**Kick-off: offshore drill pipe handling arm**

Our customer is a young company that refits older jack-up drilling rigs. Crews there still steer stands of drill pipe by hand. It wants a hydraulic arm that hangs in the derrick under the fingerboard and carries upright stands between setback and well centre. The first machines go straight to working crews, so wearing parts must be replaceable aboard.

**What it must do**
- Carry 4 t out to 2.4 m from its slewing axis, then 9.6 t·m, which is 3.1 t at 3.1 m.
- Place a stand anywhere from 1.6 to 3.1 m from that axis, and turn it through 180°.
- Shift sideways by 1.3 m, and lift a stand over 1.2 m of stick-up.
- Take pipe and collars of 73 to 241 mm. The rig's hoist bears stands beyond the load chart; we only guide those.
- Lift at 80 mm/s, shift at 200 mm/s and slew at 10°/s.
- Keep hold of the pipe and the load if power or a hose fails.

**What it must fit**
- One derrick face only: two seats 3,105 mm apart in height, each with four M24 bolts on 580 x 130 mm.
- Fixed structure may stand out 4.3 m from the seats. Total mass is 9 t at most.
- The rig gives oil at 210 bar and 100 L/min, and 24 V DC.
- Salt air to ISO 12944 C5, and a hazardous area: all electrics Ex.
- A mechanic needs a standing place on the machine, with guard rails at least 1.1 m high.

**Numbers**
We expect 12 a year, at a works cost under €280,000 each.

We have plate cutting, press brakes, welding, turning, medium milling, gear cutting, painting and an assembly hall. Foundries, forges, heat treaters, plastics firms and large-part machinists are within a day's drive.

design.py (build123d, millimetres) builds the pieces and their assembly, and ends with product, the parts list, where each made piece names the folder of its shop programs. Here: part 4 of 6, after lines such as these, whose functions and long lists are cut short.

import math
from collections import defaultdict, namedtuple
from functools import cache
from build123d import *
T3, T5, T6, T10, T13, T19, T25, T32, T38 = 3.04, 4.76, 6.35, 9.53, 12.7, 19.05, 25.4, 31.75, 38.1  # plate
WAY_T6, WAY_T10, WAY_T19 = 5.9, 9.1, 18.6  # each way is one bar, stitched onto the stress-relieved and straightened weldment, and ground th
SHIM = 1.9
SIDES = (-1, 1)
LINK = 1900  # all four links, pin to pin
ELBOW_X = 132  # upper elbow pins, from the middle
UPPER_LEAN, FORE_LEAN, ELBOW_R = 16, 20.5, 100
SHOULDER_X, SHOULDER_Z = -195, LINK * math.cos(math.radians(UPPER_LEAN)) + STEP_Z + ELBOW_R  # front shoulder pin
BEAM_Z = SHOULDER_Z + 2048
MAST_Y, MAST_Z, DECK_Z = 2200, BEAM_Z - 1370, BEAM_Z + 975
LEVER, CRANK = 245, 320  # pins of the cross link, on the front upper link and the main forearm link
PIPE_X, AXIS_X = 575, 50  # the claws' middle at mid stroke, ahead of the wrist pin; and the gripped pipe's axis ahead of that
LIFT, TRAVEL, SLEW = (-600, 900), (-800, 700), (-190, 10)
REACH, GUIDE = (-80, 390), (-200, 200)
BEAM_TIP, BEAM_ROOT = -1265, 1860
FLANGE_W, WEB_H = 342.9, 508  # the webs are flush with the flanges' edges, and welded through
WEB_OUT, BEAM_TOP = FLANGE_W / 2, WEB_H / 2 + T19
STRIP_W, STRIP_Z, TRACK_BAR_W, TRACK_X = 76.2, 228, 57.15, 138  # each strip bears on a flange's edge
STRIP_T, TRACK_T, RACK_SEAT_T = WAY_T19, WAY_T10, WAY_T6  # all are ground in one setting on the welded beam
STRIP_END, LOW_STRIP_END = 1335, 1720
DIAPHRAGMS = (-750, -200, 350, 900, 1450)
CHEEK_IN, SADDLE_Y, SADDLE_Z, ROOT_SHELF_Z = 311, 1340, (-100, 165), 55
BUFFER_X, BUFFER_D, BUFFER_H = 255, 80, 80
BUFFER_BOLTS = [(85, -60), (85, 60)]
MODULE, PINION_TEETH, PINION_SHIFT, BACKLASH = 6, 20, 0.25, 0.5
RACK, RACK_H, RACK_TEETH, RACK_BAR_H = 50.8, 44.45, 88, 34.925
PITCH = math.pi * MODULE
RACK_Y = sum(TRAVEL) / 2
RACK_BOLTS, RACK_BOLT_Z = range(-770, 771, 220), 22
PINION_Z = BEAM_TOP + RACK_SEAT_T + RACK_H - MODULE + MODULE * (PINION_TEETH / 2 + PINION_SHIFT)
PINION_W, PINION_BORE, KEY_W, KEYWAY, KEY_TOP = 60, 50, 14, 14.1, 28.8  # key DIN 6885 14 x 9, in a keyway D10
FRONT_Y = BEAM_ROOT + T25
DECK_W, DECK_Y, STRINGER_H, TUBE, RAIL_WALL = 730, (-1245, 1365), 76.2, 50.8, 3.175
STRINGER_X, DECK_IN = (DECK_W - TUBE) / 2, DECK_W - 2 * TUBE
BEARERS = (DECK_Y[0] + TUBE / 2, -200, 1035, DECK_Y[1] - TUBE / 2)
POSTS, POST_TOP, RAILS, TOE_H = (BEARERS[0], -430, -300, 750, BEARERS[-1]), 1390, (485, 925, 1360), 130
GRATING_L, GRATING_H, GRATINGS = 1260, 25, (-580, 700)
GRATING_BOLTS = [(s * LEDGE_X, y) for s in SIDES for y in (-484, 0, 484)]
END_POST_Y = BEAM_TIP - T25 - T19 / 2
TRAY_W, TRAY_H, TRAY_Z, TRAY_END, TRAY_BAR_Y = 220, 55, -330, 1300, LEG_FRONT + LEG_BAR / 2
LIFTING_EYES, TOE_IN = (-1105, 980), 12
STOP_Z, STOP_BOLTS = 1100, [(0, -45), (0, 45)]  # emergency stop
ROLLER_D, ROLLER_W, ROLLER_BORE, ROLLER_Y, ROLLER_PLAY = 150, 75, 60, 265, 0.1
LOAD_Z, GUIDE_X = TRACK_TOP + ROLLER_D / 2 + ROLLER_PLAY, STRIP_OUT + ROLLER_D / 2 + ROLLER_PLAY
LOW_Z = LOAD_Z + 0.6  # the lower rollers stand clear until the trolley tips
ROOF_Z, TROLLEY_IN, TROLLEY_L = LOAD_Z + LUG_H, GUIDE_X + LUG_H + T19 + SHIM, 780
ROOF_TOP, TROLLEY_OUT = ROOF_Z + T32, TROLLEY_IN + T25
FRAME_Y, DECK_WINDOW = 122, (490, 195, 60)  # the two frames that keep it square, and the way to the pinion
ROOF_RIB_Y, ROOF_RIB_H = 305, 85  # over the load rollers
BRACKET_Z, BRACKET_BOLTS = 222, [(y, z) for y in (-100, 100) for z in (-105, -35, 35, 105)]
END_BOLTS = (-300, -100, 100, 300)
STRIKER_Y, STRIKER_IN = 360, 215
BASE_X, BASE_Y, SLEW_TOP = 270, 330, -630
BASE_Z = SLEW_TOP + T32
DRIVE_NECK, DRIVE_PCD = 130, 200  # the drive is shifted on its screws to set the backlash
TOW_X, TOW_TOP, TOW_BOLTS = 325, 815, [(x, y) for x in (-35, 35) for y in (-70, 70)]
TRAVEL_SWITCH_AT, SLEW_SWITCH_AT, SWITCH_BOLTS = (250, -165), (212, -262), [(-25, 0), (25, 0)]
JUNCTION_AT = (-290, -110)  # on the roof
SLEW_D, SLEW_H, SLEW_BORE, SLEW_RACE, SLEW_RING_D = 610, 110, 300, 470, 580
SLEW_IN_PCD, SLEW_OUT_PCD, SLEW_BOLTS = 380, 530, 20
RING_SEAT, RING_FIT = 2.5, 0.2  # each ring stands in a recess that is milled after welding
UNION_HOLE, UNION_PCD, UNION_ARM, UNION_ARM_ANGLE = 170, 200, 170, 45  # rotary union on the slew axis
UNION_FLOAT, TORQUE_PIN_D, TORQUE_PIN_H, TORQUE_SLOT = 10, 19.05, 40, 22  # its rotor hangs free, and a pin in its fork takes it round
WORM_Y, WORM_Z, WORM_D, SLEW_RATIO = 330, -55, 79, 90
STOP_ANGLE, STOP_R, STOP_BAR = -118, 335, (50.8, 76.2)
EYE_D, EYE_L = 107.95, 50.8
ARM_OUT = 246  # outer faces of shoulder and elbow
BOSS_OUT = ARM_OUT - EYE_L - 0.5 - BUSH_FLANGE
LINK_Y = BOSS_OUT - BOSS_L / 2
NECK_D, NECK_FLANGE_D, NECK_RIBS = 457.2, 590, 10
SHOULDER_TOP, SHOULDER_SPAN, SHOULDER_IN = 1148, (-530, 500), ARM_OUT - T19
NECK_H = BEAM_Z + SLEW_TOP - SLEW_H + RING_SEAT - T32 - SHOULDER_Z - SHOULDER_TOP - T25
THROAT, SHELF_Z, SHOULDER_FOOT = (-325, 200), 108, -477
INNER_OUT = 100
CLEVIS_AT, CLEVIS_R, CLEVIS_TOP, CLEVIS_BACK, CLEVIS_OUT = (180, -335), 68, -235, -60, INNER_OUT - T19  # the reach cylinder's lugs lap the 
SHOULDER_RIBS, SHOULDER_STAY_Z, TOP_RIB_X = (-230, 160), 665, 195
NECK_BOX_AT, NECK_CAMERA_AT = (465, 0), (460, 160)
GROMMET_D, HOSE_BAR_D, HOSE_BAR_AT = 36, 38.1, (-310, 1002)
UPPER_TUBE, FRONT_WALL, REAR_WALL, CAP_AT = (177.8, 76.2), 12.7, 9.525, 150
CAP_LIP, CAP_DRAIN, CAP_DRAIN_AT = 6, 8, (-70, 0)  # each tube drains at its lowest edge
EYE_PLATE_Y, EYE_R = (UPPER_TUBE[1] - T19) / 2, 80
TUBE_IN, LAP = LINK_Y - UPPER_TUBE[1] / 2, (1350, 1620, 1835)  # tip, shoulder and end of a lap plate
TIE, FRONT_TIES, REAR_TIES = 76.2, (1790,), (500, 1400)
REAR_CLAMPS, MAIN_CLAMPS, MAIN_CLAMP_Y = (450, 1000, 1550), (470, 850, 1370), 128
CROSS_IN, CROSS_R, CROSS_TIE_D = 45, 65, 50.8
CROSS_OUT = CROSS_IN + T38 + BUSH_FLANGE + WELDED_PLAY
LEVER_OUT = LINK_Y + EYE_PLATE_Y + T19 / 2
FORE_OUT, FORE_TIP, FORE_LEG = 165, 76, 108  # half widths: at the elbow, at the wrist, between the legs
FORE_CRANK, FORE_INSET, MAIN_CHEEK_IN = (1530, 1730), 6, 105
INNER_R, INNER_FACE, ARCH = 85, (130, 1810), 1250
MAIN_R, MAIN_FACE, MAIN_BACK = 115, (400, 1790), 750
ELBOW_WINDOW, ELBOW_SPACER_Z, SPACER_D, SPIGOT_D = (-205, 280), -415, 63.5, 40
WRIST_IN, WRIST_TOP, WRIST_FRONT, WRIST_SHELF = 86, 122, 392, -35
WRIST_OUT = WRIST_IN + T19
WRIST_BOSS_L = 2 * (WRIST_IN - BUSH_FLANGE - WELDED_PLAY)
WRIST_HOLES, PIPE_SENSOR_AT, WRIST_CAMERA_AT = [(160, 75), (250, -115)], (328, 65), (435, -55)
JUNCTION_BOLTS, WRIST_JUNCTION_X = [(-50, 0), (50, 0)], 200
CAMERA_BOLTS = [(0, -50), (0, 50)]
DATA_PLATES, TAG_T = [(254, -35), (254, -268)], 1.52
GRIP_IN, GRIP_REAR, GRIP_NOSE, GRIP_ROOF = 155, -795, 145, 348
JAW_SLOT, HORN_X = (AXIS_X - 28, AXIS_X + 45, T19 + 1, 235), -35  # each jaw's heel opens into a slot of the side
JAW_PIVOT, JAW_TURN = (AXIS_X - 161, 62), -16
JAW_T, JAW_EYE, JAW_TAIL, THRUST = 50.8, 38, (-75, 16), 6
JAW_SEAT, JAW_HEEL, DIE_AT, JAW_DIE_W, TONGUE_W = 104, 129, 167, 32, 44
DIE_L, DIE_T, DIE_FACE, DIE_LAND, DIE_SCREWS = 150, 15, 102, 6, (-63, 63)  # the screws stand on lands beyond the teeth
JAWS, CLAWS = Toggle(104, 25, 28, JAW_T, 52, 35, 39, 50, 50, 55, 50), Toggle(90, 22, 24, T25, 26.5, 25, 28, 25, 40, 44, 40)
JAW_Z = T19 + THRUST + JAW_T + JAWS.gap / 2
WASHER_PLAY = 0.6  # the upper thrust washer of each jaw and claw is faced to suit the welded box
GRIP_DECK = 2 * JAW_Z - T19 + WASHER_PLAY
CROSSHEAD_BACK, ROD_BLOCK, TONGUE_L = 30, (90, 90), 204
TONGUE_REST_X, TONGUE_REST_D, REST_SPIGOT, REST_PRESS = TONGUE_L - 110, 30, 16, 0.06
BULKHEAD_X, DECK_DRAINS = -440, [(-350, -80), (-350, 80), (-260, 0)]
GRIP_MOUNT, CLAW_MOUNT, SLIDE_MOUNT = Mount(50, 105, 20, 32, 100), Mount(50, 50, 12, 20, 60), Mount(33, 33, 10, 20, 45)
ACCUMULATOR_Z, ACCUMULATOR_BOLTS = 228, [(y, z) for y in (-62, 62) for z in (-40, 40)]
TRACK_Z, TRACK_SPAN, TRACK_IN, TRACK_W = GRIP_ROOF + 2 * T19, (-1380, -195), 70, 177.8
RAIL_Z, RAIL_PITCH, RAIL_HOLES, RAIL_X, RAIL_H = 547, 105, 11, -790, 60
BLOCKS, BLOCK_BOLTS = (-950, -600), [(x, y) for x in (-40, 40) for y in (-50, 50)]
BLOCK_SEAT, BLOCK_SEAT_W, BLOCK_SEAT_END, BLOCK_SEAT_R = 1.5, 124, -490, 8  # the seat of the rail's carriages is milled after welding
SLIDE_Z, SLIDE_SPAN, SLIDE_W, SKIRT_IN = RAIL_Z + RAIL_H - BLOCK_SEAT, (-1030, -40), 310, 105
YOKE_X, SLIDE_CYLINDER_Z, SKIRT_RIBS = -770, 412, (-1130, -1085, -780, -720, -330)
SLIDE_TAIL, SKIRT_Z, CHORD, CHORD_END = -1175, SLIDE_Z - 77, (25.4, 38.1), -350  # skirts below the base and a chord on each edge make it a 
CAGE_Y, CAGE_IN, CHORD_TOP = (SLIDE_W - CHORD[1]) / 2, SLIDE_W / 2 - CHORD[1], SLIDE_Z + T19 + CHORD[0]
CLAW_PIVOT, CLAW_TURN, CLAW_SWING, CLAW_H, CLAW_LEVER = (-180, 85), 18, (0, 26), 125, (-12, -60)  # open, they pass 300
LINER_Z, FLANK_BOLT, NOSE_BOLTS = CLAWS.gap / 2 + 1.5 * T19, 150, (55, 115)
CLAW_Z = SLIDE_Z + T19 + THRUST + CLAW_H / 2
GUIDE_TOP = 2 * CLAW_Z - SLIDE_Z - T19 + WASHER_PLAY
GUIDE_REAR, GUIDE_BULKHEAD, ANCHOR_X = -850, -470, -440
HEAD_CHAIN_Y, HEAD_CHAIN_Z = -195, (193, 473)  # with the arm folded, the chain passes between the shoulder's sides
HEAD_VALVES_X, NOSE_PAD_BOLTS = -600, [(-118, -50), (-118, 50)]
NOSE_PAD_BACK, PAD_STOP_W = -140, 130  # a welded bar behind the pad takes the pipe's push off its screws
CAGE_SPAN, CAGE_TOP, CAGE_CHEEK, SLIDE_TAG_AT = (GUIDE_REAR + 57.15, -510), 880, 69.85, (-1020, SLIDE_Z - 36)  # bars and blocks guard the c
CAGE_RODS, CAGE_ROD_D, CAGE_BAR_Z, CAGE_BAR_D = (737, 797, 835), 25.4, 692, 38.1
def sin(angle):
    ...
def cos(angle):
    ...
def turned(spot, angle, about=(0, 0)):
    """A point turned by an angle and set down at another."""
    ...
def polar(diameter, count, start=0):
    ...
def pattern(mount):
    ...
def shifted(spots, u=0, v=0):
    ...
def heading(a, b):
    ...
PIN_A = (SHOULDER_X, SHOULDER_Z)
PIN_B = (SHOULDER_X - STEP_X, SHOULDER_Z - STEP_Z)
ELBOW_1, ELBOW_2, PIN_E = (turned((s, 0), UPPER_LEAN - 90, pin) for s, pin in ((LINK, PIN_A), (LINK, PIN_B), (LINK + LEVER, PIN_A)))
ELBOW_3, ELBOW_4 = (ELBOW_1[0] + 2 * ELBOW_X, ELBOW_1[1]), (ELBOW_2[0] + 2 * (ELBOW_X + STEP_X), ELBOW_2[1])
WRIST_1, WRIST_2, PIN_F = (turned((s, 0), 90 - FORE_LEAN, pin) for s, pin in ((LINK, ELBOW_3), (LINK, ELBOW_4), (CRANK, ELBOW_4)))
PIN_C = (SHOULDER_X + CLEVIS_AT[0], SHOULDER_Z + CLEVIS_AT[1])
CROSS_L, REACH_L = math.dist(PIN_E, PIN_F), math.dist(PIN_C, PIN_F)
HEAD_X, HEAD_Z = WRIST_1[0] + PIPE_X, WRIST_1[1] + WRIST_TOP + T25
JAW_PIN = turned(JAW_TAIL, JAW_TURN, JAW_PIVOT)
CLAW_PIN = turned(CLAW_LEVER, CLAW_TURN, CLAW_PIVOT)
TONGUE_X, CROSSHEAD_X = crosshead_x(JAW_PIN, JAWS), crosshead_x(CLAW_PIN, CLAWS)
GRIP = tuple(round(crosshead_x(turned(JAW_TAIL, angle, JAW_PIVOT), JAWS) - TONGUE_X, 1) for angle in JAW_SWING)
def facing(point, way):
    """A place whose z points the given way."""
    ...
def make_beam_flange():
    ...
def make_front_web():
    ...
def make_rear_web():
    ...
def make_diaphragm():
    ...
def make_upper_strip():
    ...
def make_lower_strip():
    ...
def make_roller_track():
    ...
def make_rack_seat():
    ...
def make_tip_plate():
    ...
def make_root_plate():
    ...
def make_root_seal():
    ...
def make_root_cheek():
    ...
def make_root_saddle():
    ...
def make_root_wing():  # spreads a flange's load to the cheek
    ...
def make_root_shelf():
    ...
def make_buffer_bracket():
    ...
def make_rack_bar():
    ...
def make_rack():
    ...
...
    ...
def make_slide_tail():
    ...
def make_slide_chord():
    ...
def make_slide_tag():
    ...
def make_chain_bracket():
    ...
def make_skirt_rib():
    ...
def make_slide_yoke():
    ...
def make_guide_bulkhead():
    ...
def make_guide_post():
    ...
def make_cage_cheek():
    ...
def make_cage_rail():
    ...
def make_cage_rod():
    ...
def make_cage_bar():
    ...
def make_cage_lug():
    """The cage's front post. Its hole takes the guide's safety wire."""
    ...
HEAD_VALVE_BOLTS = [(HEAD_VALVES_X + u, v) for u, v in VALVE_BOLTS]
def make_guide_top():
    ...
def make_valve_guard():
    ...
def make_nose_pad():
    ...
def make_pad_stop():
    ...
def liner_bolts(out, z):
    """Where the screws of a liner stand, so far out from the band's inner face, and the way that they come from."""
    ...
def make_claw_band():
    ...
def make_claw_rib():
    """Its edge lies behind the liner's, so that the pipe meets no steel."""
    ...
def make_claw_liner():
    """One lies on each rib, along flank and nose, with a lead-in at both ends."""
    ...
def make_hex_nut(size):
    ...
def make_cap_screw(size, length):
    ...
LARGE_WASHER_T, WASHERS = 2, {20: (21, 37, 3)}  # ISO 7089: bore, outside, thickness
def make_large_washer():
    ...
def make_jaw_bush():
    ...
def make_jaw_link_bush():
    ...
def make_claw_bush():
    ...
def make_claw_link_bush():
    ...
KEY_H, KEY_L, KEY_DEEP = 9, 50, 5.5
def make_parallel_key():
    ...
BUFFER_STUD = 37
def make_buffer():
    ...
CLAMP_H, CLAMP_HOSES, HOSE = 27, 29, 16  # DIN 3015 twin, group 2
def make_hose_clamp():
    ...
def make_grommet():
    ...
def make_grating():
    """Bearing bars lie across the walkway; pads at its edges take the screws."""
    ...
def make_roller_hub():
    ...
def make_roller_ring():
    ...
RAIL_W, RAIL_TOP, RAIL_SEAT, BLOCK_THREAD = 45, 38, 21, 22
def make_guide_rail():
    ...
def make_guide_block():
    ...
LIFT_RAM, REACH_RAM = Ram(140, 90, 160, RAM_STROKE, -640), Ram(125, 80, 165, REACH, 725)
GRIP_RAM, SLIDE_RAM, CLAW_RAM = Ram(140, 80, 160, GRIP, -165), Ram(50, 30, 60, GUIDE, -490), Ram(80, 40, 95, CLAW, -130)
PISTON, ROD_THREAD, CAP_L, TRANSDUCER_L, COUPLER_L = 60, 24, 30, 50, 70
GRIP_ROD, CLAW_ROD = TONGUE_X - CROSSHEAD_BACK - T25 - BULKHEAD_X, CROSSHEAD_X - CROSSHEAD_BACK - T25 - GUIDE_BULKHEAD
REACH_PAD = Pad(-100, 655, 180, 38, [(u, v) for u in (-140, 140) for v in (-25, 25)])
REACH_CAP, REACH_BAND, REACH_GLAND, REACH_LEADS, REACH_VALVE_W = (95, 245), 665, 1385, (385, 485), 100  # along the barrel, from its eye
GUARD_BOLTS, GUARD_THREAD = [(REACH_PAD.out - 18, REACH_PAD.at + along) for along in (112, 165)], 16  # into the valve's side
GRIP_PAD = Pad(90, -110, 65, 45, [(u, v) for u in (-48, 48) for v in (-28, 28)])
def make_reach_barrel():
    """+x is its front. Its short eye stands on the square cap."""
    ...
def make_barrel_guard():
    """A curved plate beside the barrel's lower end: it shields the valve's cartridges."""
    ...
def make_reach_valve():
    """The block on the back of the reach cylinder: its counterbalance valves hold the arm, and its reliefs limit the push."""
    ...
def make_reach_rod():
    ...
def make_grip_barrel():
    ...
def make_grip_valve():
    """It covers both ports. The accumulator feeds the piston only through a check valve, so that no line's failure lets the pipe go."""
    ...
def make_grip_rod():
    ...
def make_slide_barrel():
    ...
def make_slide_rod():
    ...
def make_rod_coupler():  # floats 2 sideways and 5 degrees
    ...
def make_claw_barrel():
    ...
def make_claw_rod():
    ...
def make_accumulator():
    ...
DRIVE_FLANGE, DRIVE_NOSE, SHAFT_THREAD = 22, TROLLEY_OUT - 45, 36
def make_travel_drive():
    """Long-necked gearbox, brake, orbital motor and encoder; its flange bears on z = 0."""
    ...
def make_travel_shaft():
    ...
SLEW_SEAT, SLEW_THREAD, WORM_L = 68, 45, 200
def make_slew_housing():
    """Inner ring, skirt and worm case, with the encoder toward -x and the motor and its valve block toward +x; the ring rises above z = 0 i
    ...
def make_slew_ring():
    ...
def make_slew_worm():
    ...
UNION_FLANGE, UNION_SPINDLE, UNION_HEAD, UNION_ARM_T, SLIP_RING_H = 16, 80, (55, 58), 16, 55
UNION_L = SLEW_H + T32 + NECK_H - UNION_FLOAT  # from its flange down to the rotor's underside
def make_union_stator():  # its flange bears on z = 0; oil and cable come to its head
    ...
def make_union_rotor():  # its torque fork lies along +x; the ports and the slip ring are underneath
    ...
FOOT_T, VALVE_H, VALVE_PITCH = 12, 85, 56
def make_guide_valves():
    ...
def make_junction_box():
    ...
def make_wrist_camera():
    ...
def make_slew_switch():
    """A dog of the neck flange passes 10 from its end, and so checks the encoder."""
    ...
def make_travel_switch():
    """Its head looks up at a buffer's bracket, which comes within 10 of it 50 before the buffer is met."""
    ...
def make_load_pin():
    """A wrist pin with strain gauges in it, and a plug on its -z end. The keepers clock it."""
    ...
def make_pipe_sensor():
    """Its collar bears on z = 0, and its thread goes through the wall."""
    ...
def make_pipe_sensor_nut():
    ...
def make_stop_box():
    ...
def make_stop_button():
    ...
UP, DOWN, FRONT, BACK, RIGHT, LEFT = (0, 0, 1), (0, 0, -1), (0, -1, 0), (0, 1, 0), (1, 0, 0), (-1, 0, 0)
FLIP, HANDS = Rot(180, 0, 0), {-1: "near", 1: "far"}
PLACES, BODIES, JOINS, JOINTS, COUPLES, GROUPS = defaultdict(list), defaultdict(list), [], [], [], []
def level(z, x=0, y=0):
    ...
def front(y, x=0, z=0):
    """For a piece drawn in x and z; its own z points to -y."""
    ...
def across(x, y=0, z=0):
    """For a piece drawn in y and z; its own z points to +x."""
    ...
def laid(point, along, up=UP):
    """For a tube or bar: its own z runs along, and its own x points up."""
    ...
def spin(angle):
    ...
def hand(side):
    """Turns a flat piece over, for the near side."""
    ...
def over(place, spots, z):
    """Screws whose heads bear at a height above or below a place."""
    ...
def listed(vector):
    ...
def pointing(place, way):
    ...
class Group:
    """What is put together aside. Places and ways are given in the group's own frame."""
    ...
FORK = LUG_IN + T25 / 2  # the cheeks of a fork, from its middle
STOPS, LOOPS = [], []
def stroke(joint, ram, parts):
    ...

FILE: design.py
def build_beam():
    beam = Group("beam", "beam", Pos(0, 0, BEAM_Z))
    middle, flange = (BEAM_TIP + BEAM_ROOT) / 2, (WEB_H + T19) / 2
    webs = [make_front_web, make_rear_web]
    beam.put(make_beam_flange, front(middle, z=-flange))
    beam.put(make_diaphragm, *[front(y) for y in DIAPHRAGMS], weld=[make_beam_flange])
    for s, web in zip(SIDES, webs[::-1]):
        beam.put(web, front(middle, s * (WEB_OUT - T13 / 2)), way=(s, 0, 0), weld=[make_beam_flange, make_diaphragm])
    beam.put(make_beam_flange, front(middle, z=flange), weld=webs)
    beam.put(make_tip_plate, front(BEAM_TIP - T25 / 2), way=FRONT, weld=[make_beam_flange, *webs])
    beam.put(make_root_plate, front(BEAM_ROOT + T25 / 2), way=BACK, weld=[make_beam_flange, *webs])
    beam.put(make_root_seal, front(FRONT_Y + T5 / 2), way=BACK, weld=[make_root_plate])
    for s in SIDES:
        x = s * (WEB_OUT + STRIP_T / 2)
        for strip, end, z in ((make_upper_strip, STRIP_END, STRIP_Z), (make_lower_strip, LOW_STRIP_END, -STRIP_Z)):
            beam.put(strip, front((BEAM_TIP + end) / 2, x, z) * spin(90 - 90 * s), way=(s, 0, 0), weld=[*webs, make_beam_flange])
        for t in SIDES:
            beam.put(make_roller_track, front((BEAM_TIP + STRIP_END) / 2, t * TRACK_X, s * (BEAM_TOP + TRACK_T / 2)) * spin(90 - 90 * s), way=(0, 0, s), weld=[make_beam_flange])
        beam.put(make_root_saddle, front(SADDLE_Y + T19 / 2) * Rot(0, 90 - 90 * s, 0), way=(s, 0, 0), weld=webs)
        beam.put(make_root_shelf, level(ROOT_SHELF_Z) * Rot(0, 90 - 90 * s, 0), way=(s, 0, 0), weld=[*webs, make_root_saddle, make_root_plate])
        wings = [level(t * flange) * Rot(0, 90 - 90 * s, 0) for t in SIDES]
        beam.put(make_root_wing, *wings, way=(s, 0, 0), weld=[make_beam_flange, make_root_plate])
        beam.put(make_root_cheek, across(s * (CHEEK_IN + T19 / 2)), way=(s, 0, 0), weld=[make_root_wing, make_root_saddle, make_root_shelf, make_root_plate])
    beam.put(make_rack_seat, front(RACK_Y, z=BEAM_TOP + RACK_SEAT_T / 2), weld=[make_beam_flange])
    beam.put(make_rack_bar, front(RACK_Y, (RACK + T25) / 2, BEAM_TOP + RACK_BAR_H / 2), weld=[make_beam_flange])
    beam.put(make_rack, level(BEAM_TOP + RACK_SEAT_T + RACK_H / 2, y=RACK_Y) * spin(90))
    beam.bolts(12, 70, over(across(0, RACK_Y, BEAM_TOP + RACK_BOLT_Z), [(u, 0) for u in RACK_BOLTS], -RACK / 2))
    return beam


def fit_buffer(work, side, y, way):
    seat = Plane((side * WEB_OUT, y - way * T19, 0), x_dir=(side, 0, 0), z_dir=(0, 0, side * way)).location
    work.put(make_buffer_bracket, seat, way=(side, 0, 0))
    work.bolts(16, 30, [seat * facing((T19, along, z), RIGHT) for along, z in BUFFER_BOLTS])
    work.put(make_buffer, facing((side * BUFFER_X, y, 0), (0, way, 0)), way=(0, way, 0))
    behind = Vector(0, -way, 0)
    work.put(make_hex_nut, facing((side * BUFFER_X, y - way * T19, 0), behind), size=(12,), way=(side, 0, 0), via=[behind * (BUFFER_STUD - T19 + 2)])


def build_guide_bracket(side, y, up):
    bracket = Group(f"guide bracket {len(PLACES['Bracket base']) + 1}", "trolley", Pos(0, y, BEAM_Z))
    bracket.put(make_bracket_base, across(side * (TROLLEY_IN - SHIM - T19 / 2), z=up * BRACKET_Z) * spin(90 - 90 * up))
    axle = level(up * STRIP_Z, side * GUIDE_X)
    bracket.put(make_roller_lug, *[axle * Pos(0, 0, s * FORK) * spin(90 * side) for s in SIDES], way=(-side, 0, 0), weld=[make_bracket_base])
    bracket.roller(make_roller_hub, make_roller_ring, axle, make_upper_strip if up > 0 else make_lower_strip, "travel", (-side, 0, 0))
    bracket.screwed_pin(make_fork_pin, FORK_GRIP, axle * Pos(0, 0, FORK_W / 2) * spin(90) * FLIP)
    bracket.put(make_bracket_shim, across(side * (TROLLEY_IN - SHIM / 2), z=up * BRACKET_Z) * spin(90 - 90 * up), way=(side, 0, 0))
    return bracket


def build_trolley():
    trolley = Group("trolley", "trolley", Pos(0, 0, BEAM_Z))
    decks, sides = [make_trolley_floor, make_trolley_roof], [make_trolley_rear, make_trolley_front]
    corners = [(s, t) for s in SIDES for t in SIDES]
    for up, deck, cheek, z in zip(SIDES, decks, (make_lower_lug, make_roller_lug), (-LOW_Z, LOAD_Z)):
        trolley.put(deck, level(up * (ROOF_Z + T32 / 2)), way=(0, 0, up), weld=[*sides, make_trolley_frame])
        for t in SIDES:
            lugs = [across(s * TRACK_X + f * FORK, t * ROLLER_Y, z) * spin(90 + 90 * up) for s in SIDES for f in SIDES]
            trolley.put(cheek, *lugs, way=(0, t, 0), via=[(0, 0, -10 * up), (0, 60 * t, 0)], weld=[deck])
        if up < 0:
            trolley.put(make_trolley_frame, *[front(t * FRAME_Y) for t in SIDES], weld=[deck])
            for s, side in zip(SIDES, sides):
                trolley.put(side, across(s * (TROLLEY_IN + T25 / 2)), way=(s, 0, 0), weld=[deck, make_trolley_frame])
    trolley.put(make_roof_rib, *[front(t * ROOF_RIB_Y, z=ROOF_TOP) for t in SIDES], weld=[make_trolley_roof, *sides])
    for s, t in corners:
        trolley.put(make_striker, front(t * (STRIKER_Y - T32 / 2)) * Rot(0, 90 - 90 * s, 0), way=(0, t, 0), weld=sides)
    trolley.put(make_base_side, *[across(s * (BASE_X - T19 / 2)) for s in SIDES], way=DOWN, weld=[make_trolley_floor])
    trolley.put(make_base_end, *[front(s * (BASE_Y - T19 / 2)) for s in SIDES], way=DOWN, weld=[make_trolley_floor, make_base_side])
    trolley.put(make_slew_plate, level(BASE_Z - T32 / 2), way=DOWN, weld=[make_base_side, make_base_end])
    trolley.put(make_slew_stop, spin(STOP_ANGLE) * level(SLEW_TOP - (SLEW_H + T25) / 2, STOP_R), way=DOWN, weld=[make_slew_plate])
    for s, t in corners:
        y, end = t * ROLLER_Y, (0, t, 0)
        for z, track in ((-LOW_Z, None), (LOAD_Z, make_roller_track)):
            trolley.roller(make_roller_hub, make_roller_ring, across(s * TRACK_X, y, z), track, "travel", end)
        trolley.screwed_pin(make_fork_pin, FORK_GRIP, laid((s * (TRACK_X + FORK_W / 2), y, LOAD_Z), (-s, 0, 0), BACK), end)
        for up in SIDES:
            trolley.fit(build_guide_bracket(s, y, up), end)
            trolley.bolts(16, 45, over(across(0, y, up * BRACKET_Z), BRACKET_BOLTS, s * TROLLEY_OUT))
        trolley.screwed_pin(make_axle_pin, AXLE_GRIP, laid((s * TROLLEY_OUT, y, -LOW_Z), (-s, 0, 0), BACK))
    for t in SIDES:
        end = spin(90 + 90 * t) * front(-(TROLLEY_L + T10) / 2)
        trolley.put(make_trolley_end, end, way=(0, t, 0))
        trolley.bolts(12, 25, over(end, [(x, s * (ROOF_Z + T32 / 2)) for x in END_BOLTS for s in SIDES], T10 / 2))
        seat = end * Pos(*TRAVEL_SWITCH_AT, T10 / 2)
        trolley.put(make_travel_switch, seat, way=(0, t, 0))
        trolley.bolts(8, 20, over(seat, SWITCH_BOLTS, FOOT_T))
    seat = level(ROOF_TOP, *JUNCTION_AT)
    trolley.put(make_junction_box, seat)
    trolley.bolts(8, 35, over(seat, JUNCTION_BOLTS, FOOT_T))
    seat = level(SLEW_TOP)
    trolley.unit(seat, (make_slew_housing, None), (make_slew_ring, "shoulder"), (make_slew_worm, "slew worm"), way=DOWN)
    trolley.bolts(20, 100, over(seat, polar(SLEW_IN_PCD, SLEW_BOLTS), -SLEW_SEAT), make=make_cap_screw)
    seat = level(SLEW_TOP + RING_SEAT)
    union = trolley.place(make_union_stator, seat), trolley.place(make_union_rotor, seat * spin(UNION_ARM_ANGLE), body="union rotor")
    trolley.step([copy.name for copy in union], union[0].corners + union[1].corners, DOWN, ())
    trolley.bolts(12, 35, over(seat, polar(UNION_PCD, 4), -UNION_FLANGE))
    trolley.joint("union rotor", "hinge", "trolley", seat * Pos(0, 0, -UNION_L / 2))
    fork = seat * spin(UNION_ARM_ANGLE) * Pos(UNION_ARM, 0, UNION_ARM_T / 2 - UNION_L)
    LOOPS.append({"between": ["union rotor", "shoulder"], "type": "slot", "along": listed(pointing(fork, RIGHT)), **trolley.axis(fork)})
    seat = level(SLEW_TOP, *SLEW_SWITCH_AT) * FLIP
    trolley.put(make_slew_switch, seat, way=DOWN)
    trolley.bolts(8, 35, over(seat, SWITCH_BOLTS, FOOT_T))
    trolley.joint("travel", "slide", "beam", Pos(), BACK, moves="trolley", range=TRAVEL)
    trolley.joint("slew", "hinge", "trolley", level(SLEW_TOP - SLEW_H), moves="shoulder", range=SLEW)
    trolley.joint("slew worm", "hinge", "trolley", across(0, WORM_Y, SLEW_TOP + WORM_Z))
    COUPLES.append({"follows": "slew worm", "drive": "slew", "ratio": SLEW_RATIO, "between": ["Slew worm-1", "Slew ring-1"], "unit": True})
    STOPS.extend({"joint": "slew", "at": end, "between": ["Neck flange-1", "Slew stop-1"]} for end in SLEW)
    STOPS.extend({"joint": "travel", "at": end, "between": pair} for end, pair in zip(TRAVEL, (["Striker-1", "Buffer-3"], ["Striker-2", "Buffer-1"])))
    return trolley


def fit_travel_drive(work):
    seat, pitch_r = across(-TROLLEY_OUT, z=PINION_Z), MODULE * PINION_TEETH / 2
    mesh = spin(math.degrees(RACK_Y % PITCH / pitch_r) + 90)  # the key is up, and a tooth stands in a space of the rack
    case, shaft = work.place(make_travel_drive, seat, body="trolley"), work.place(make_travel_shaft, seat * mesh, body="pinion")
    work.step([case.name, shaft.name], case.corners + shaft.corners, LEFT, ())
    work.body = "trolley"
    work.bolts(16, 45, over(seat, polar(DRIVE_PCD, 6, 30), -DRIVE_FLANGE))
    work.body, hub = "pinion", across(0, z=PINION_Z) * mesh
    work.put(make_parallel_key, hub * Pos(PINION_BORE / 2 - KEY_DEEP, 0), via=[Vector(pointing(hub, RIGHT)) * 120])
    work.put(make_pinion, hub, via=[(PINION_W + 5, 0, 0)])
    work.put(make_end_washer, hub * Pos(0, 0, (PINION_W + T10) / 2), via=[(20, 0, 0)])
    work.bolts(16, 35, over(hub, [(0, 0)], PINION_W / 2 + T10), UP)
    work.joint("pinion", "hinge", "trolley", hub)
    COUPLES.append({"follows": "pinion", "drive": "travel", "ratio": -math.degrees(1 / pitch_r), "between": ["Pinion-1", "Rack-1"]})


def build_walkway():
    walk = Group("walkway", "beam", Pos(0, 0, DECK_Z))
    frame, below = [make_stringer, make_bearer], BEAM_Z - DECK_Z
    walk.put(make_stringer, laid((-STRINGER_X, sum(DECK_Y) / 2, STRINGER_H / 2), BACK))
    walk.put(make_bearer, *[laid((0, y, TUBE / 2), RIGHT) for y in BEARERS], weld=[make_stringer])
    walk.put(make_stringer, laid((STRINGER_X, sum(DECK_Y) / 2, STRINGER_H / 2), BACK), weld=[make_bearer])
    for make, a, b in zip((make_tip_runner, make_middle_runner, make_root_runner), BEARERS, BEARERS[1:]):
        walk.put(make, laid((0, (a + b) / 2, TUBE / 2), BACK), weld=[make_bearer])
    for y, end in zip(DECK_Y, SIDES):
        walk.put(make_stringer_cap, *[front(y + end * T3 / 2, s * STRINGER_X) for s in SIDES], way=(0, end, 0), weld=[make_stringer])
    walk.put(make_deck_seat, level(-T13 / 2), way=DOWN, weld=frame)
    walk.put(make_end_post, front(END_POST_Y, z=below), way=DOWN, weld=[make_deck_seat])
    walk.put(make_deck_leg, *[across(s * (CHEEK_IN + 1.5 * T19), z=below) for s in SIDES], way=DOWN, weld=[make_stringer])
    walk.put(make_tray_bar, laid((0, TRAY_BAR_Y, TRAY_Z - TUBE / 2), RIGHT), way=FRONT, weld=[make_deck_leg])
    walk.put(make_chain_tray, level(TRAY_Z, y=END_POST_Y + T19 / 2) * spin(90), weld=[make_end_post, make_tray_bar])
    for y in GRATINGS:
        walk.put(make_grating_ledge, *[level(TUBE - T13 / 2, *spot) for spot in shifted(GRATING_BOLTS, 0, y)], weld=[make_stringer])
    for s in SIDES:
        x, out = s * STRINGER_X, (s, 0, 0)
        walk.put(make_lifting_eye, *[across(s * (DECK_W + T13) / 2, y) for y in LIFTING_EYES], way=out, weld=[make_stringer])
        walk.put(make_post, *[laid((x, y, (STRINGER_H + POST_TOP) / 2), UP, out) for y in POSTS], weld=[make_stringer])
        walk.put(make_post_cap, *[level(POST_TOP + T3 / 2, x, y) for y in POSTS], weld=[make_post])
        for rail, board, k in ((make_short_rail, make_short_toe_board, 0), (make_long_rail, make_long_toe_board, 2), (make_root_rail, make_root_toe_board, 3)):
            y = sum(POSTS[k:k + 2]) / 2
            walk.put(rail, *[laid((x, y, z), BACK) for z in RAILS], way=out, weld=[make_post])
            walk.put(board, across(s * (DECK_W / 2 - TOE_IN), y), way=out, weld=[make_post, make_stringer])
    for s, post, end in zip(SIDES, (POSTS[0], POSTS[-1]), DECK_Y):
        walk.put(make_end_rail, *[laid((0, post, z), RIGHT) for z in RAILS], way=(0, s, 0), weld=[make_post])
        walk.put(make_end_toe_board, front(end - s * TOE_IN), way=(0, s, 0), weld=[make_post, make_bearer])
    seat = across((TUBE + T10) / 2 - STRINGER_X, POSTS[3], STOP_Z)
    walk.put(make_stop_plate, seat, way=RIGHT, weld=[make_post])
    for y in GRATINGS:
        walk.put(make_grating, level(TUBE, y=y), way=BACK, via=[(0, 0, 200), (0, GRATINGS[1] - y, 0)])  # in between toe board and lowest rail
        walk.bolts(8, 25, over(level(TUBE, y=y), GRATING_BOLTS, GRATING_H - 10), make=make_cap_screw)
    walk.unit(seat * Pos(0, 0, T10 / 2), (make_stop_box, None), (make_stop_button, None), way=RIGHT)
    walk.bolts(6, 20, over(seat, STOP_BOLTS, T10 / 2 + FOOT_T), make=make_cap_screw)
    return walk


def build_tow_post():
    tow, foot = Group("tow post", "trolley", Pos(0, 0, BEAM_Z)), ROOF_TOP
    tow.put(make_tow_foot, level(foot + T13 / 2, TOW_X))
    tow.put(make_tow_post, level((foot + T13 + TOW_TOP) / 2, TOW_X), weld=[make_tow_foot])
    tow.put(make_tow_arm, level(TOW_TOP + T13 / 2), weld=[make_tow_post])
    return tow

def build_shoulder():
    shoulder = Group("shoulder", "shoulder", Pos(SHOULDER_X, 0, SHOULDER_Z))
    sides, top = [make_shoulder_side], SHOULDER_TOP + T25
    shoulder.put(make_shoulder_shelf, level(SHELF_Z + T25 / 2))
    for s in SIDES:
        out = (0, s, 0)
        shoulder.put(make_shoulder_inner, front(s * (INNER_OUT - T19 / 2)), way=DOWN, weld=[make_shoulder_shelf])
        shoulder.put(make_pin_eye, *[front(s * (INNER_OUT - EYE_L / 2), *pin) for pin in SHOULDER_PINS], way=out, weld=[make_shoulder_inner])
        shoulder.put(make_clevis_lug, front(s * (CLEVIS_OUT - T32 / 2)), way=DOWN, weld=[make_shoulder_inner])
        shoulder.put(make_shoulder_side, front(s * (ARM_OUT - T19 / 2)), way=out, weld=[make_shoulder_shelf])
        shoulder.put(make_pin_eye, *[front(s * (ARM_OUT - EYE_L / 2), *pin) for pin in SHOULDER_PINS], way=out, weld=sides)
        shoulder.put(make_shoulder_rib, *[across(x, s * SHOULDER_IN) * Rot(0, 90 + 90 * s, 0) for x in SHOULDER_RIBS], weld=[*sides, make_shoulder_shelf])
        shoulder.put(make_shoulder_stay, level(SHOULDER_STAY_Z, y=s * SHOULDER_IN) * hand(-s), way=(0, -s, 0), weld=[*sides, make_shoulder_rib])
    shoulder.put(make_clevis_gusset, level(CLEVIS_TOP + T19 / 2), way=RIGHT, weld=[make_shoulder_inner, make_clevis_lug])
    shoulder.put(make_hose_bar, front(0, *HOSE_BAR_AT), weld=sides)
    shoulder.put(make_top_rib, *[across(s * TOP_RIB_X - SHOULDER_X, z=SHOULDER_TOP) for s in SIDES], weld=sides)
    shoulder.put(make_shoulder_top, level(top - T25 / 2), weld=[*sides, make_top_rib, make_shoulder_rib])
    shoulder.put(make_shoulder_lip, across(SHOULDER_SPAN[1] - T10 / 2, z=SHOULDER_TOP), way=RIGHT, weld=[*sides, make_shoulder_top])
    shoulder.put(make_torque_pin, level(top + TORQUE_PIN_H / 2, *turned((UNION_ARM, 0), UNION_ARM_ANGLE, (-SHOULDER_X, 0))), weld=[make_shoulder_top])
    neck = level(top, -SHOULDER_X)
    shoulder.put(make_neck_tube, neck, weld=[make_shoulder_top])
    shoulder.put(make_neck_rib, *[neck * spin(360 * (k + 0.5) / NECK_RIBS) * front(0) for k in range(NECK_RIBS)], weld=[make_neck_tube, make_shoulder_top])
    shoulder.put(make_neck_flange, neck * Pos(0, 0, NECK_H + T32 / 2), weld=[make_neck_tube, make_neck_rib])
    shoulder.put(make_grommet, level(SHOULDER_TOP, *NECK_BOX_AT), way=DOWN, press=[make_shoulder_top])
    return shoulder


def link_frame(pin, heading):
    """x runs along the link."""
    return Pos(pin[0], 0, pin[1]) * Rot(0, -heading, 0)


def bushed(link, make, y, spots, press):
    for s in SIDES:
        link.put(make, *[facing((x, s * y, 0), (0, -s, 0)) for x in spots], way=(0, s, 0), press=[press])


def build_upper_link(name, pin, tube_piece, tie, ties, end_plate):
    link = Group(name, name, link_frame(pin, UPPER_LEAN - 90))
    for s in SIDES:
        y = s * LINK_Y
        link.put(tube_piece, laid((LINK / 2, y, 0), RIGHT, DOWN), way=(0, s, 0))
        for x, way, cheek in ((0, -1, make_eye_plate), (LINK, 1, end_plate)):
            link.put(make_tube_cap, laid((x - way * (CAP_AT - T19 / 2), y + s * CAP_LIP / 2, 0), RIGHT), way=(way, 0, 0), weld=[tube_piece])
            turn = spin(180 * (way > 0 and cheek is make_eye_plate))
            link.put(cheek, *[front(y + t * EYE_PLATE_Y, x) * turn for t in SIDES], way=(way, 0, 0), weld=[make_tube_cap])
            link.put(make_link_boss, front(y, x), way=(0, s, 0), weld=[cheek])
        if end_plate is make_lever_plate:
            link.put(make_lever_eye, front(s * (LEVER_OUT + CROSS_OUT) / 2, LINK + LEVER), way=(0, s, 0), weld=[make_lever_plate])
            link.put(make_lap_plate, front(s * (TUBE_IN - T13 / 2)), weld=[tube_piece, make_lever_plate])
    link.put(tie, *[laid((x, 0, 0), BACK) for x in ties], weld=[tube_piece, make_lap_plate])
    bushed(link, make_arm_bush, BOSS_OUT, (0, LINK), make_link_boss)
    if tube_piece is make_rear_tube:
        hose_clamps(link, [Pos(x, s * LINK_Y, -UPPER_TUBE[0] / 2) * FLIP for x in REAR_CLAMPS for s in SIDES])
    link.joint(name, "hinge", "shoulder", front(0))
    return link


def hose_clamps(link, places):
    link.put(make_hose_clamp, *places, way=DOWN)
    link.bolts(8, 35, [place * Pos(0, 0, CLAMP_H) for place in places])


def build_elbow():
    elbow = Group("elbow", "elbow", Pos(ELBOW_1[0] + ELBOW_X, 0, ELBOW_1[1]))
    elbow.put(make_elbow_cheek, front(T25 / 2 - ARM_OUT))
    elbow.put(make_elbow_tie, across(0), way=BACK, weld=[make_elbow_cheek])
    elbow.put(make_elbow_spacer, front(0, z=ELBOW_SPACER_Z), way=BACK, weld=[make_elbow_cheek])
    elbow.put(make_elbow_cheek, front(ARM_OUT - T25 / 2), way=BACK, weld=[make_elbow_tie, make_elbow_spacer])
    for s in SIDES:
        elbow.put(make_pin_eye, *[front(s * (ARM_OUT - EYE_L / 2), *pin) for pin in ELBOW_PINS], way=(0, s, 0), weld=[make_elbow_cheek])
    elbow.joint("elbow", "hinge", "front link", front(0, *ELBOW_PINS[0]))
    LOOPS.append({"between": ["rear link", "elbow"], **elbow.axis(front(0, *ELBOW_PINS[1]))})
    return elbow


def build_cross_link():
    link = Group("cross link", "cross link", link_frame(PIN_E, heading(PIN_E, PIN_F)))
    link.put(make_cross_link, front(-CROSS_IN - T38 / 2, CROSS_L / 2))
    link.put(make_cross_tie, front(0, CROSS_L / 2), way=BACK, weld=[make_cross_link])
    link.put(make_cross_link, front(CROSS_IN + T38 / 2, CROSS_L / 2), way=BACK, weld=[make_cross_tie])
    bushed(link, make_cross_bush, CROSS_IN + T38, (0, CROSS_L), make_cross_link)
    link.joint("cross link", "hinge", "front link", front(0))
    LOOPS.append({"between": ["cross link", "main link"], **link.axis(front(0, CROSS_L))})
    return link


def build_forearm_link(name, pin, side, faces, depth):
    link = Group(name, name, link_frame(pin, 90 - FORE_LEAN))
    is_main, face_z = side is make_main_side, depth - FORE_INSET - T10 / 2
    inner, inner_y = (make_main_cheek, MAIN_CHEEK_IN + T19 / 2) if is_main else (make_inner_leg, FORE_LEG + T10 / 2)
    link.put(faces[0], level(-face_z))
    link.put(inner, *[front(s * inner_y) for s in SIDES], weld=faces)
    for s in SIDES:
        link.put(side, level(0, y=s * FORE_OUT) * Rot(90 * s, 0, 0), way=(0, s, 0), weld=faces)
        link.put(make_link_boss, front(s * LINK_Y), way=(0, s, 0), weld=[side, inner])
        if is_main:
            link.put(make_crank_eye, front(s * (FORE_OUT + CROSS_OUT) / 2, CRANK), way=(0, s, 0), weld=[side, inner])
    link.put(faces[1], level(face_z), weld=[side, inner])
    link.put(make_wrist_boss, front(0, LINK), way=FRONT, weld=[side])
    bushed(link, make_arm_bush, BOSS_OUT, [0], make_link_boss)
    bushed(link, make_arm_bush, WRIST_BOSS_L / 2, [LINK], make_wrist_boss)
    if is_main:
        hose_clamps(link, [Pos(x, s * MAIN_CLAMP_Y, FORE_INSET - depth) * FLIP for x in MAIN_CLAMPS for s in SIDES])
    link.joint(name, "hinge", "elbow", front(0))
    return link


def build_wrist():
    wrist = Group("wrist", "wrist", Pos(WRIST_1[0], 0, WRIST_1[1]))
    y = WRIST_IN + T19 / 2
    wrist.put(make_wrist_top, level(WRIST_TOP + T25 / 2, PIPE_X))
    wrist.put(make_wrist_side, *[front(s * y) for s in SIDES], way=DOWN, weld=[make_wrist_top])
    wrist.put(make_wrist_shelf, level(WRIST_SHELF), way=RIGHT, weld=[make_wrist_side])
    wrist.put(make_camera_bracket, front(y), way=RIGHT, weld=[make_wrist_side])
    seat = level(WRIST_SHELF - T13 / 2, WRIST_JUNCTION_X) * FLIP
    wrist.put(make_junction_box, seat, way=DOWN)
    wrist.bolts(8, 25, over(seat, JUNCTION_BOLTS, FOOT_T))
    seat = front(y + T13 / 2, *WRIST_CAMERA_AT) * FLIP
    wrist.put(make_wrist_camera, seat, way=BACK)
    wrist.bolts(8, 25, over(seat, CAMERA_BOLTS, -T13))
    wrist.put(make_data_plate, *[front(-WRIST_OUT - TAG_T / 2, *spot) for spot in DATA_PLATES], way=FRONT, glue=[make_wrist_side])
    wrist.put(make_pipe_sensor, *over(front(-y), [PIPE_SENSOR_AT], T19 / 2), way=FRONT)
    wrist.put(make_pipe_sensor_nut, *over(front(-y), [PIPE_SENSOR_AT], -T19 / 2), way=RIGHT, via=[(0, 100, 0)])
    wrist.joint("wrist", "hinge", "main link", front(0, *WRIST_PINS[1]))
    LOOPS.append({"between": ["inner link", "wrist"], **wrist.axis(front(0))})
    return wrist


def build_arm():
    arm, down = Group("arm", "shoulder"), (sin(UPPER_LEAN), 0, -cos(UPPER_LEAN))
    up, reach = (sin(FORE_LEAN), 0, cos(FORE_LEAN)), heading(PIN_C, PIN_F)
    arm.fit(build_shoulder())
    arm.fit(build_upper_link("rear link", PIN_B, make_rear_tube, make_link_tie, REAR_TIES, make_eye_plate), down)
    arm.kept_pin(make_arm_pin, ARM_OUT, PIN_B)
    along = (cos(reach), 0, sin(reach))
    seat = laid((PIN_C[0], 0, PIN_C[1]), along, (-sin(reach), 0, cos(reach)))
    ram = Group("reach cylinder", "reach barrel", seat)
    stroke("reach", REACH_RAM, ram.unit(Pos(), (make_reach_barrel, None), (make_reach_rod, "reach rod")))
    ram.valve_block(make_reach_valve, Pos(), REACH_PAD)
    guard = front((REACH_VALVE_W + T6) / 2)
    ram.put(make_barrel_guard, guard, way=BACK)
    ram.bolts(8, 16, over(guard, GUARD_BOLTS, -T6 / 2))
    arm.fit(ram, along)
    arm.screwed_pin(make_clevis_pin, 2 * CLEVIS_OUT + FORK_OVER, front(CLEVIS_OUT, *PIN_C))
    arm.fit(build_upper_link("front link", PIN_A, make_front_tube, make_front_tie, FRONT_TIES, make_lever_plate), down)
    arm.kept_pin(make_arm_pin, ARM_OUT, PIN_A)
    arm.fit(build_elbow(), down)
    for pin in (ELBOW_1, ELBOW_2):
        arm.kept_pin(make_arm_pin, ARM_OUT, pin, body="elbow")
    arm.fit(build_cross_link(), (0.8, 0, -0.6))
    arm.kept_pin(make_lever_pin, LEVER_OUT, PIN_E, UPPER_LEAN + 90, "front link")
    arm.fit(build_forearm_link("inner link", ELBOW_3, make_inner_side, [make_inner_face] * 2, INNER_R), up)
    arm.fit(build_forearm_link("main link", ELBOW_4, make_main_side, [make_main_face, make_main_back], MAIN_R), (up[2], 0, -up[0]))
    for pin in (ELBOW_3, ELBOW_4):
        arm.kept_pin(make_arm_pin, ARM_OUT, pin, body="elbow")
    arm.kept_pin(make_crank_pin, FORE_OUT, PIN_F, 90 - FORE_LEAN, "main link")
    arm.fit(build_wrist(), RIGHT)
    for pin in (WRIST_1, WRIST_2):
        arm.kept_pin(make_load_pin, WRIST_OUT, pin, body="wrist")
    arm.joint("reach barrel", "hinge", "shoulder", front(0, *PIN_C))
    arm.joint("reach", "slide", "reach barrel", seat * Pos(0, 0, REACH_RAM.floor), moves="reach rod", range=REACH)
    LOOPS.append({"between": ["reach rod", "main link"], **arm.axis(front(0, *PIN_F))})
    return arm


HEAD = Pos(HEAD_X, 0, HEAD_Z)


def cheeks(toggle):
    """The two plates of a crosshead or claw."""
    return [level(s * (toggle.gap + T19) / 2) for s in SIDES]


def build_crosshead(name, x, z, cheek, toggle):
    head = Group(name, name, HEAD * Pos(x, 0, z))
    head.put(make_rod_block, across(-CROSSHEAD_BACK - T25 / 2))
    head.put(cheek, *cheeks(toggle), way=RIGHT, weld=[make_rod_block])
    return head


Kit = namedtuple("Kit", "toggle link bush head_pin head_grip tail_pin tail_grip tail_z pivot pivot_grip washer")  # tail_z: where that pin's head bears
JAW_KIT = Kit(JAWS, make_jaw_link, make_jaw_link_bush, make_tongue_pin, TONGUE_GRIP, make_tail_pin, TAIL_GRIP, TAIL_GRIP / 2,
              make_jaw_pivot, JAW_PIVOT_GRIP, make_jaw_washer)
CLAW_KIT = Kit(CLAWS, make_claw_link, make_claw_link_bush, make_link_pin, LINK_GRIP, make_link_pin, LINK_GRIP, CLAWS.gap / 2 + T19,
               make_claw_pivot, CLAW_PIVOT_GRIP, make_claw_washer)


def linked(works, kit, lever, head, start, end):
    """The link from a crosshead to the tail of a jaw or claw, with its bushes and the crosshead's pin."""
    link, far = Group(f"{lever} link", f"{lever} link", works.frame * Pos(*start) * spin(heading(start, end))), Pos(kit.toggle.link, 0)
    link.put(kit.link, Pos(kit.toggle.link / 2, 0))
    link.put(kit.bush, Pos(), far, press=[kit.link])
    link.joint(link.name, "hinge", head, Pos())
    LOOPS.append({"between": [link.name, lever], **link.axis(far)})
    works.fit(link, (0, math.copysign(1, start[1]), 0))
    works.body = head
    works.clipped_pin(kit.head_pin, kit.toggle.pin, kit.head_grip, level(kit.toggle.gap / 2 + T19, *start) * FLIP)


def build_jaw(side):
    name = f"{HANDS[side]} jaw"
    jaw = Group(name, name, HEAD * Pos(0, 0, JAW_Z) * hand(side) * Pos(*JAW_PIVOT) * spin(JAW_TURN))
    seat, plates = laid((DIE_AT, JAW_SEAT, 0), FRONT), [level(s * (JAWS.gap + JAW_T) / 2) * spin(-JAW_TURN) for s in SIDES]
    jaw.put(make_jaw_die, seat)
    jaw.put(make_jaw_plate, *plates, way=BACK)
    jaw.bolts(6, 20, over(seat, [(u, 0) for u in DIE_SCREWS], DIE_LAND), make=make_cap_screw)
    for s, place in zip(SIDES, plates):
        jaw.put(make_jaw_bush, place, way=(0, 0, s), press=[make_jaw_plate])
    jaw.joint(name, "hinge", "wrist", Pos())
    return jaw


def build_claw(side):
    name = f"{HANDS[side]} claw"
    claw = Group(name, name, HEAD * Pos(0, 0, CLAW_Z) * hand(side) * Pos(*CLAW_PIVOT) * spin(CLAW_TURN))
    claw.put(make_claw_band, Pos())
    claw.put(make_claw_rib, *cheeks(CLAWS), way=FRONT, weld=[make_claw_band])
    claw.put(make_claw_boss, Pos(), weld=[make_claw_rib])
    for s in SIDES:
        claw.put(make_claw_bush, level(s * (CLAW_H - CLAWS.pivot_bush_l) / 2), way=(0, 0, s), press=[make_claw_boss])
    claw.put(make_claw_liner, *[level(s * LINER_Z) for s in SIDES], way=FRONT)
    for pair in zip(liner_bolts(T10, -LINER_Z), liner_bolts(T10, LINER_Z)):
        claw.bolts(6, 25, [facing(*screw) for screw in pair])
    claw.joint(name, "hinge", "guide", Pos())
    return claw


def build_works(name, head, z, build_lever, tail, kit):
    """A crosshead with its two links and its two jaws or claws."""
    works, x = Group(name, head.body, HEAD * Pos(0, 0, z)), (HEAD.inverse() * head.frame).position.X
    works.fit(head)
    for s in SIDES:
        lever, end = build_lever(s), (tail[0], s * tail[1])
        linked(works, kit, lever.name, head.name, (x, s * kit.toggle.y), end)
        works.fit(lever, (0, s, 0))
        works.body = lever.name
        works.clipped_pin(kit.tail_pin, kit.toggle.pin, kit.tail_grip, level(kit.tail_z, *end) * FLIP)
    return works


def pivoted(body, kit, pivot, floor, deck):
    """Thrust washers under and over each jaw or claw, and the pin through them."""
    for x, y in pivots(pivot):
        body.put(kit.washer, *[level(z, x, y) for z in (floor + T19 + THRUST / 2, deck - (WASHER_PLAY + THRUST) / 2)], way=RIGHT)
        body.clipped_pin(kit.pivot, kit.toggle.pivot, kit.pivot_grip, level(deck + T19, x, y) * FLIP)


def flanged_ram(body, joint, ram, seat, parts, mount, length, way=LEFT, via=()):
    stroke(joint, ram, body.unit(seat, *parts, way=way, via=via))
    body.bolts(mount.screw, length, over(seat, pattern(mount), -mount.thick), way, 20 - ram.floor)


def build_gripper():
    gripper, sides = Group("gripper", "wrist", HEAD), [make_gripper_side]
    gripper.put(make_gripper_floor, level(T19 / 2))
    gripper.put(make_gripper_bulkhead, across(BULKHEAD_X + T25 / 2), weld=[make_gripper_floor])
    for s in SIDES:
        gripper.put(make_gripper_side, front(s * (GRIP_IN + T13 / 2)), way=(0, s, 0), weld=[make_gripper_floor, make_gripper_bulkhead])
    gripper.put(make_pipe_fender, front(GRIP_IN - T13 / 2, HORN_X), weld=sides)
    gripper.put(make_gripper_deck, level(GRIP_DECK + T19 / 2), weld=[*sides, make_gripper_bulkhead])
    gripper.put(make_gripper_roof, level(GRIP_ROOF + T19 / 2), weld=[*sides, make_gripper_bulkhead])
    gripper.put(make_gripper_end, across(GRIP_REAR + T19 / 2), way=LEFT, weld=sides)
    tongue = build_crosshead("tongue", TONGUE_X, JAW_Z, make_tongue_plate, JAWS)
    tongue.put(make_die_block, *[across(TONGUE_L - DIE_T - T25 / 2) * spin(90 - 90 * s) for s in SIDES], way=RIGHT, weld=[make_tongue_plate])
    tongue.put(make_tongue_rest, level(-JAWS.gap / 2 - T19, TONGUE_REST_X), way=DOWN, press=[make_tongue_plate])
    seat = laid((TONGUE_L - DIE_T, 0, 0), RIGHT)
    tongue.put(make_tongue_die, seat, way=RIGHT)
    tongue.bolts(6, 20, over(seat, [(u, 0) for u in DIE_SCREWS], DIE_LAND), make=make_cap_screw)
    tongue.joint("grip", "slide", "wrist", Pos(), RIGHT, moves="tongue", range=GRIP)
    gripper.fit(build_works("jaws", tongue, JAW_Z, build_jaw, JAW_PIN, JAW_KIT), RIGHT)
    pivoted(gripper, JAW_KIT, JAW_PIVOT, 0, GRIP_DECK)
    for s, pivot in zip(SIDES, pivots(JAW_PIVOT)):
        gripper.body, heel = f"{HANDS[s]} jaw", Pos(*pivot) * spin(s * JAW_TURN) * front(s * (JAW_HEEL + T10 / 2))
        gripper.put(make_heel_bar, heel, way=(0, s, 0))
        gripper.bolts(6, 20, over(heel, heel_screws(JAW_Z), -s * T10 / 2), make=make_cap_screw)
    gripper.body = "wrist"
    barrel, parts = laid((BULKHEAD_X, 0, JAW_Z), RIGHT), ((make_grip_barrel, None), (make_grip_rod, "tongue"))
    flanged_ram(gripper, "grip", GRIP_RAM, barrel, parts, GRIP_MOUNT, 55, DOWN, [(-GRIP_ROD - ROD_THREAD - 20, 0, 0)])
    gripper.valve_block(make_grip_valve, barrel, GRIP_PAD)
    seat = across(GRIP_REAR, z=ACCUMULATOR_Z) * FLIP
    gripper.put(make_accumulator, seat, way=LEFT)
    gripper.bolts(12, 30, over(seat, ACCUMULATOR_BOLTS, 15))
    return gripper


def build_slide():
    slide = Group("guide slide", "guide", HEAD)
    base, deck, middle = level(SLIDE_Z + T19 / 2), [make_slide_base, make_slide_tail], sum(CAGE_SPAN) / 2
    slide.put(make_slide_base, base)
    slide.put(make_slide_tail, base, way=LEFT, weld=[make_slide_base])
    for s in SIDES:
        slide.put(make_slide_skirt, front(s * (SKIRT_IN + T13 / 2)), way=DOWN, weld=deck)
        slide.put(make_skirt_rib, *[across(x) * Rot(0, 90 - 90 * s, 0) for x in SKIRT_RIBS], way=(0, s, 0), weld=[*deck, make_slide_skirt])
        slide.put(make_slide_chord, laid(((SLIDE_TAIL + CHORD_END) / 2, s * CAGE_Y, CHORD_TOP - CHORD[0] / 2), RIGHT), weld=deck)
    slide.put(make_guide_post, level((CHORD_TOP + CAGE_TOP) / 2, (GUIDE_REAR + CAGE_SPAN[0]) / 2, -CAGE_Y), weld=[make_slide_chord])
    cheeks = (CAGE_SPAN[1], -CAGE_Y), (CAGE_SPAN[1], CAGE_Y), (GUIDE_REAR, CAGE_Y)  # the far side stays open for the hoses
    slide.put(make_cage_cheek, *[level((CHORD_TOP + GUIDE_TOP) / 2, x + CAGE_CHEEK / 2, y) for x, y in cheeks], weld=[make_slide_chord])
    slide.put(make_chain_bracket, level(HEAD_CHAIN_Z[1] + 22 + T10 / 2), way=FRONT, weld=[make_slide_skirt])
    slide.put(make_slide_yoke, across(YOKE_X + T19 / 2), way=DOWN, weld=[make_slide_skirt])
    slide.put(make_guide_bulkhead, across(GUIDE_BULKHEAD + T19 / 2), weld=[make_slide_base, make_cage_cheek])
    slide.put(make_guide_top, level(GUIDE_TOP + T19 / 2), weld=[make_guide_post, make_guide_bulkhead, make_cage_cheek])
    ends = [make_guide_post, make_cage_cheek, make_cage_lug]
    slide.put(make_cage_lug, front(-CAGE_Y), weld=[make_guide_top])
    slide.put(make_cage_rail, laid((middle, -CAGE_Y, CAGE_TOP - CHORD[0] / 2), RIGHT), weld=ends)
    slide.put(make_cage_bar, across(middle, -CAGE_Y, CAGE_BAR_Z), way=FRONT, weld=ends)
    slide.put(make_cage_rod, *[across(middle, -CAGE_Y, z) for z in CAGE_RODS], way=FRONT, weld=ends)
    slide.put(make_valve_guard, front((T6 - SLIDE_W) / 2), way=FRONT, weld=[make_guide_post, make_cage_rail])
    slide.put(make_pad_stop, front(0, NOSE_PAD_BACK - T19 / 2, GUIDE_TOP + 1.5 * T19), weld=[make_guide_top])
    slide.put(make_slide_tag, front(-SKIRT_IN - T13 - TAG_T / 2, *SLIDE_TAG_AT), way=FRONT, glue=[make_slide_skirt])
    head = build_crosshead("crosshead", CROSSHEAD_X, CLAW_Z, make_crosshead_plate, CLAWS)
    head.joint("claws", "slide", "guide", Pos(), RIGHT, moves="crosshead", range=CLAW_RAM.range)
    slide.fit(build_works("claws", head, CLAW_Z, build_claw, CLAW_PIN, CLAW_KIT), RIGHT)
    pivoted(slide, CLAW_KIT, CLAW_PIVOT, SLIDE_Z, GUIDE_TOP)
    parts = (make_claw_barrel, None), (make_claw_rod, "crosshead")
    flanged_ram(slide, "claws", CLAW_RAM, laid((GUIDE_BULKHEAD, 0, CLAW_Z), RIGHT, BACK), parts, CLAW_MOUNT, 35)
    top = level(GUIDE_TOP + T19)
    slide.put(make_guide_valves, top * Pos(HEAD_VALVES_X, 0))
    slide.bolts(12, 30, over(top, HEAD_VALVE_BOLTS, FOOT_T))
    slide.put(make_nose_pad, top * Pos(0, 0, T19 / 2))
    slide.put(make_large_washer, *over(top, NOSE_PAD_BOLTS, T19))
    slide.bolts(8, 35, over(top, NOSE_PAD_BOLTS, T19 + LARGE_WASHER_T))
    return slide

def build_guide():
    guide, sides = Group("guide", "wrist", HEAD), [make_track_side]
    guide.put(make_track_foot, level(TRACK_Z - T19 / 2))
    guide.put(make_rod_anchor, across(ANCHOR_X + T25 / 2), weld=[make_track_foot])
    guide.put(make_track_side, *[front(s * (TRACK_IN + T13 / 2)) for s in SIDES], weld=[make_track_foot, make_rod_anchor])
    guide.put(make_track_top, laid((sum(TRACK_SPAN) / 2, 0, RAIL_Z - WAY_T19 / 2), RIGHT), weld=sides)
    guide.put(make_track_front, across(TRACK_SPAN[1] + T13 / 2), way=RIGHT, weld=[*sides, make_track_foot, make_track_top])
    rail = level(RAIL_Z, RAIL_X)
    guide.put(make_guide_rail, rail)
    guide.bolts(12, 35, over(rail, [(x, 0) for x in rail_holes()], RAIL_SEAT), make=make_cap_screw)
    guide.put(make_guide_block, *[level(RAIL_Z, x) for x in BLOCKS], way=LEFT, via=[(TRACK_SPAN[0] - BLOCKS[1], 0, 0)], body="guide")
    guide.put(make_rod_coupler, laid((ANCHOR_X - COUPLER_L, 0, SLIDE_CYLINDER_Z), RIGHT), way=LEFT)
    guide.fit(build_slide(), LEFT, [(0, 0, 2 * BLOCK_SEAT)])
    guide.body = "guide"
    for x in BLOCKS[::-1]:
        guide.bolts(12, 35, over(level(SLIDE_Z, x), BLOCK_BOLTS, T19), LEFT)
    parts = (make_slide_barrel, None), (make_slide_rod, "wrist")
    flanged_ram(guide, "guide", SLIDE_RAM, laid((YOKE_X, 0, SLIDE_CYLINDER_Z), RIGHT, BACK), parts, SLIDE_MOUNT, 35)
    guide.joint("guide", "slide", "wrist", level(SLIDE_Z, sum(BLOCKS) / 2), RIGHT, range=GUIDE)
    return guide
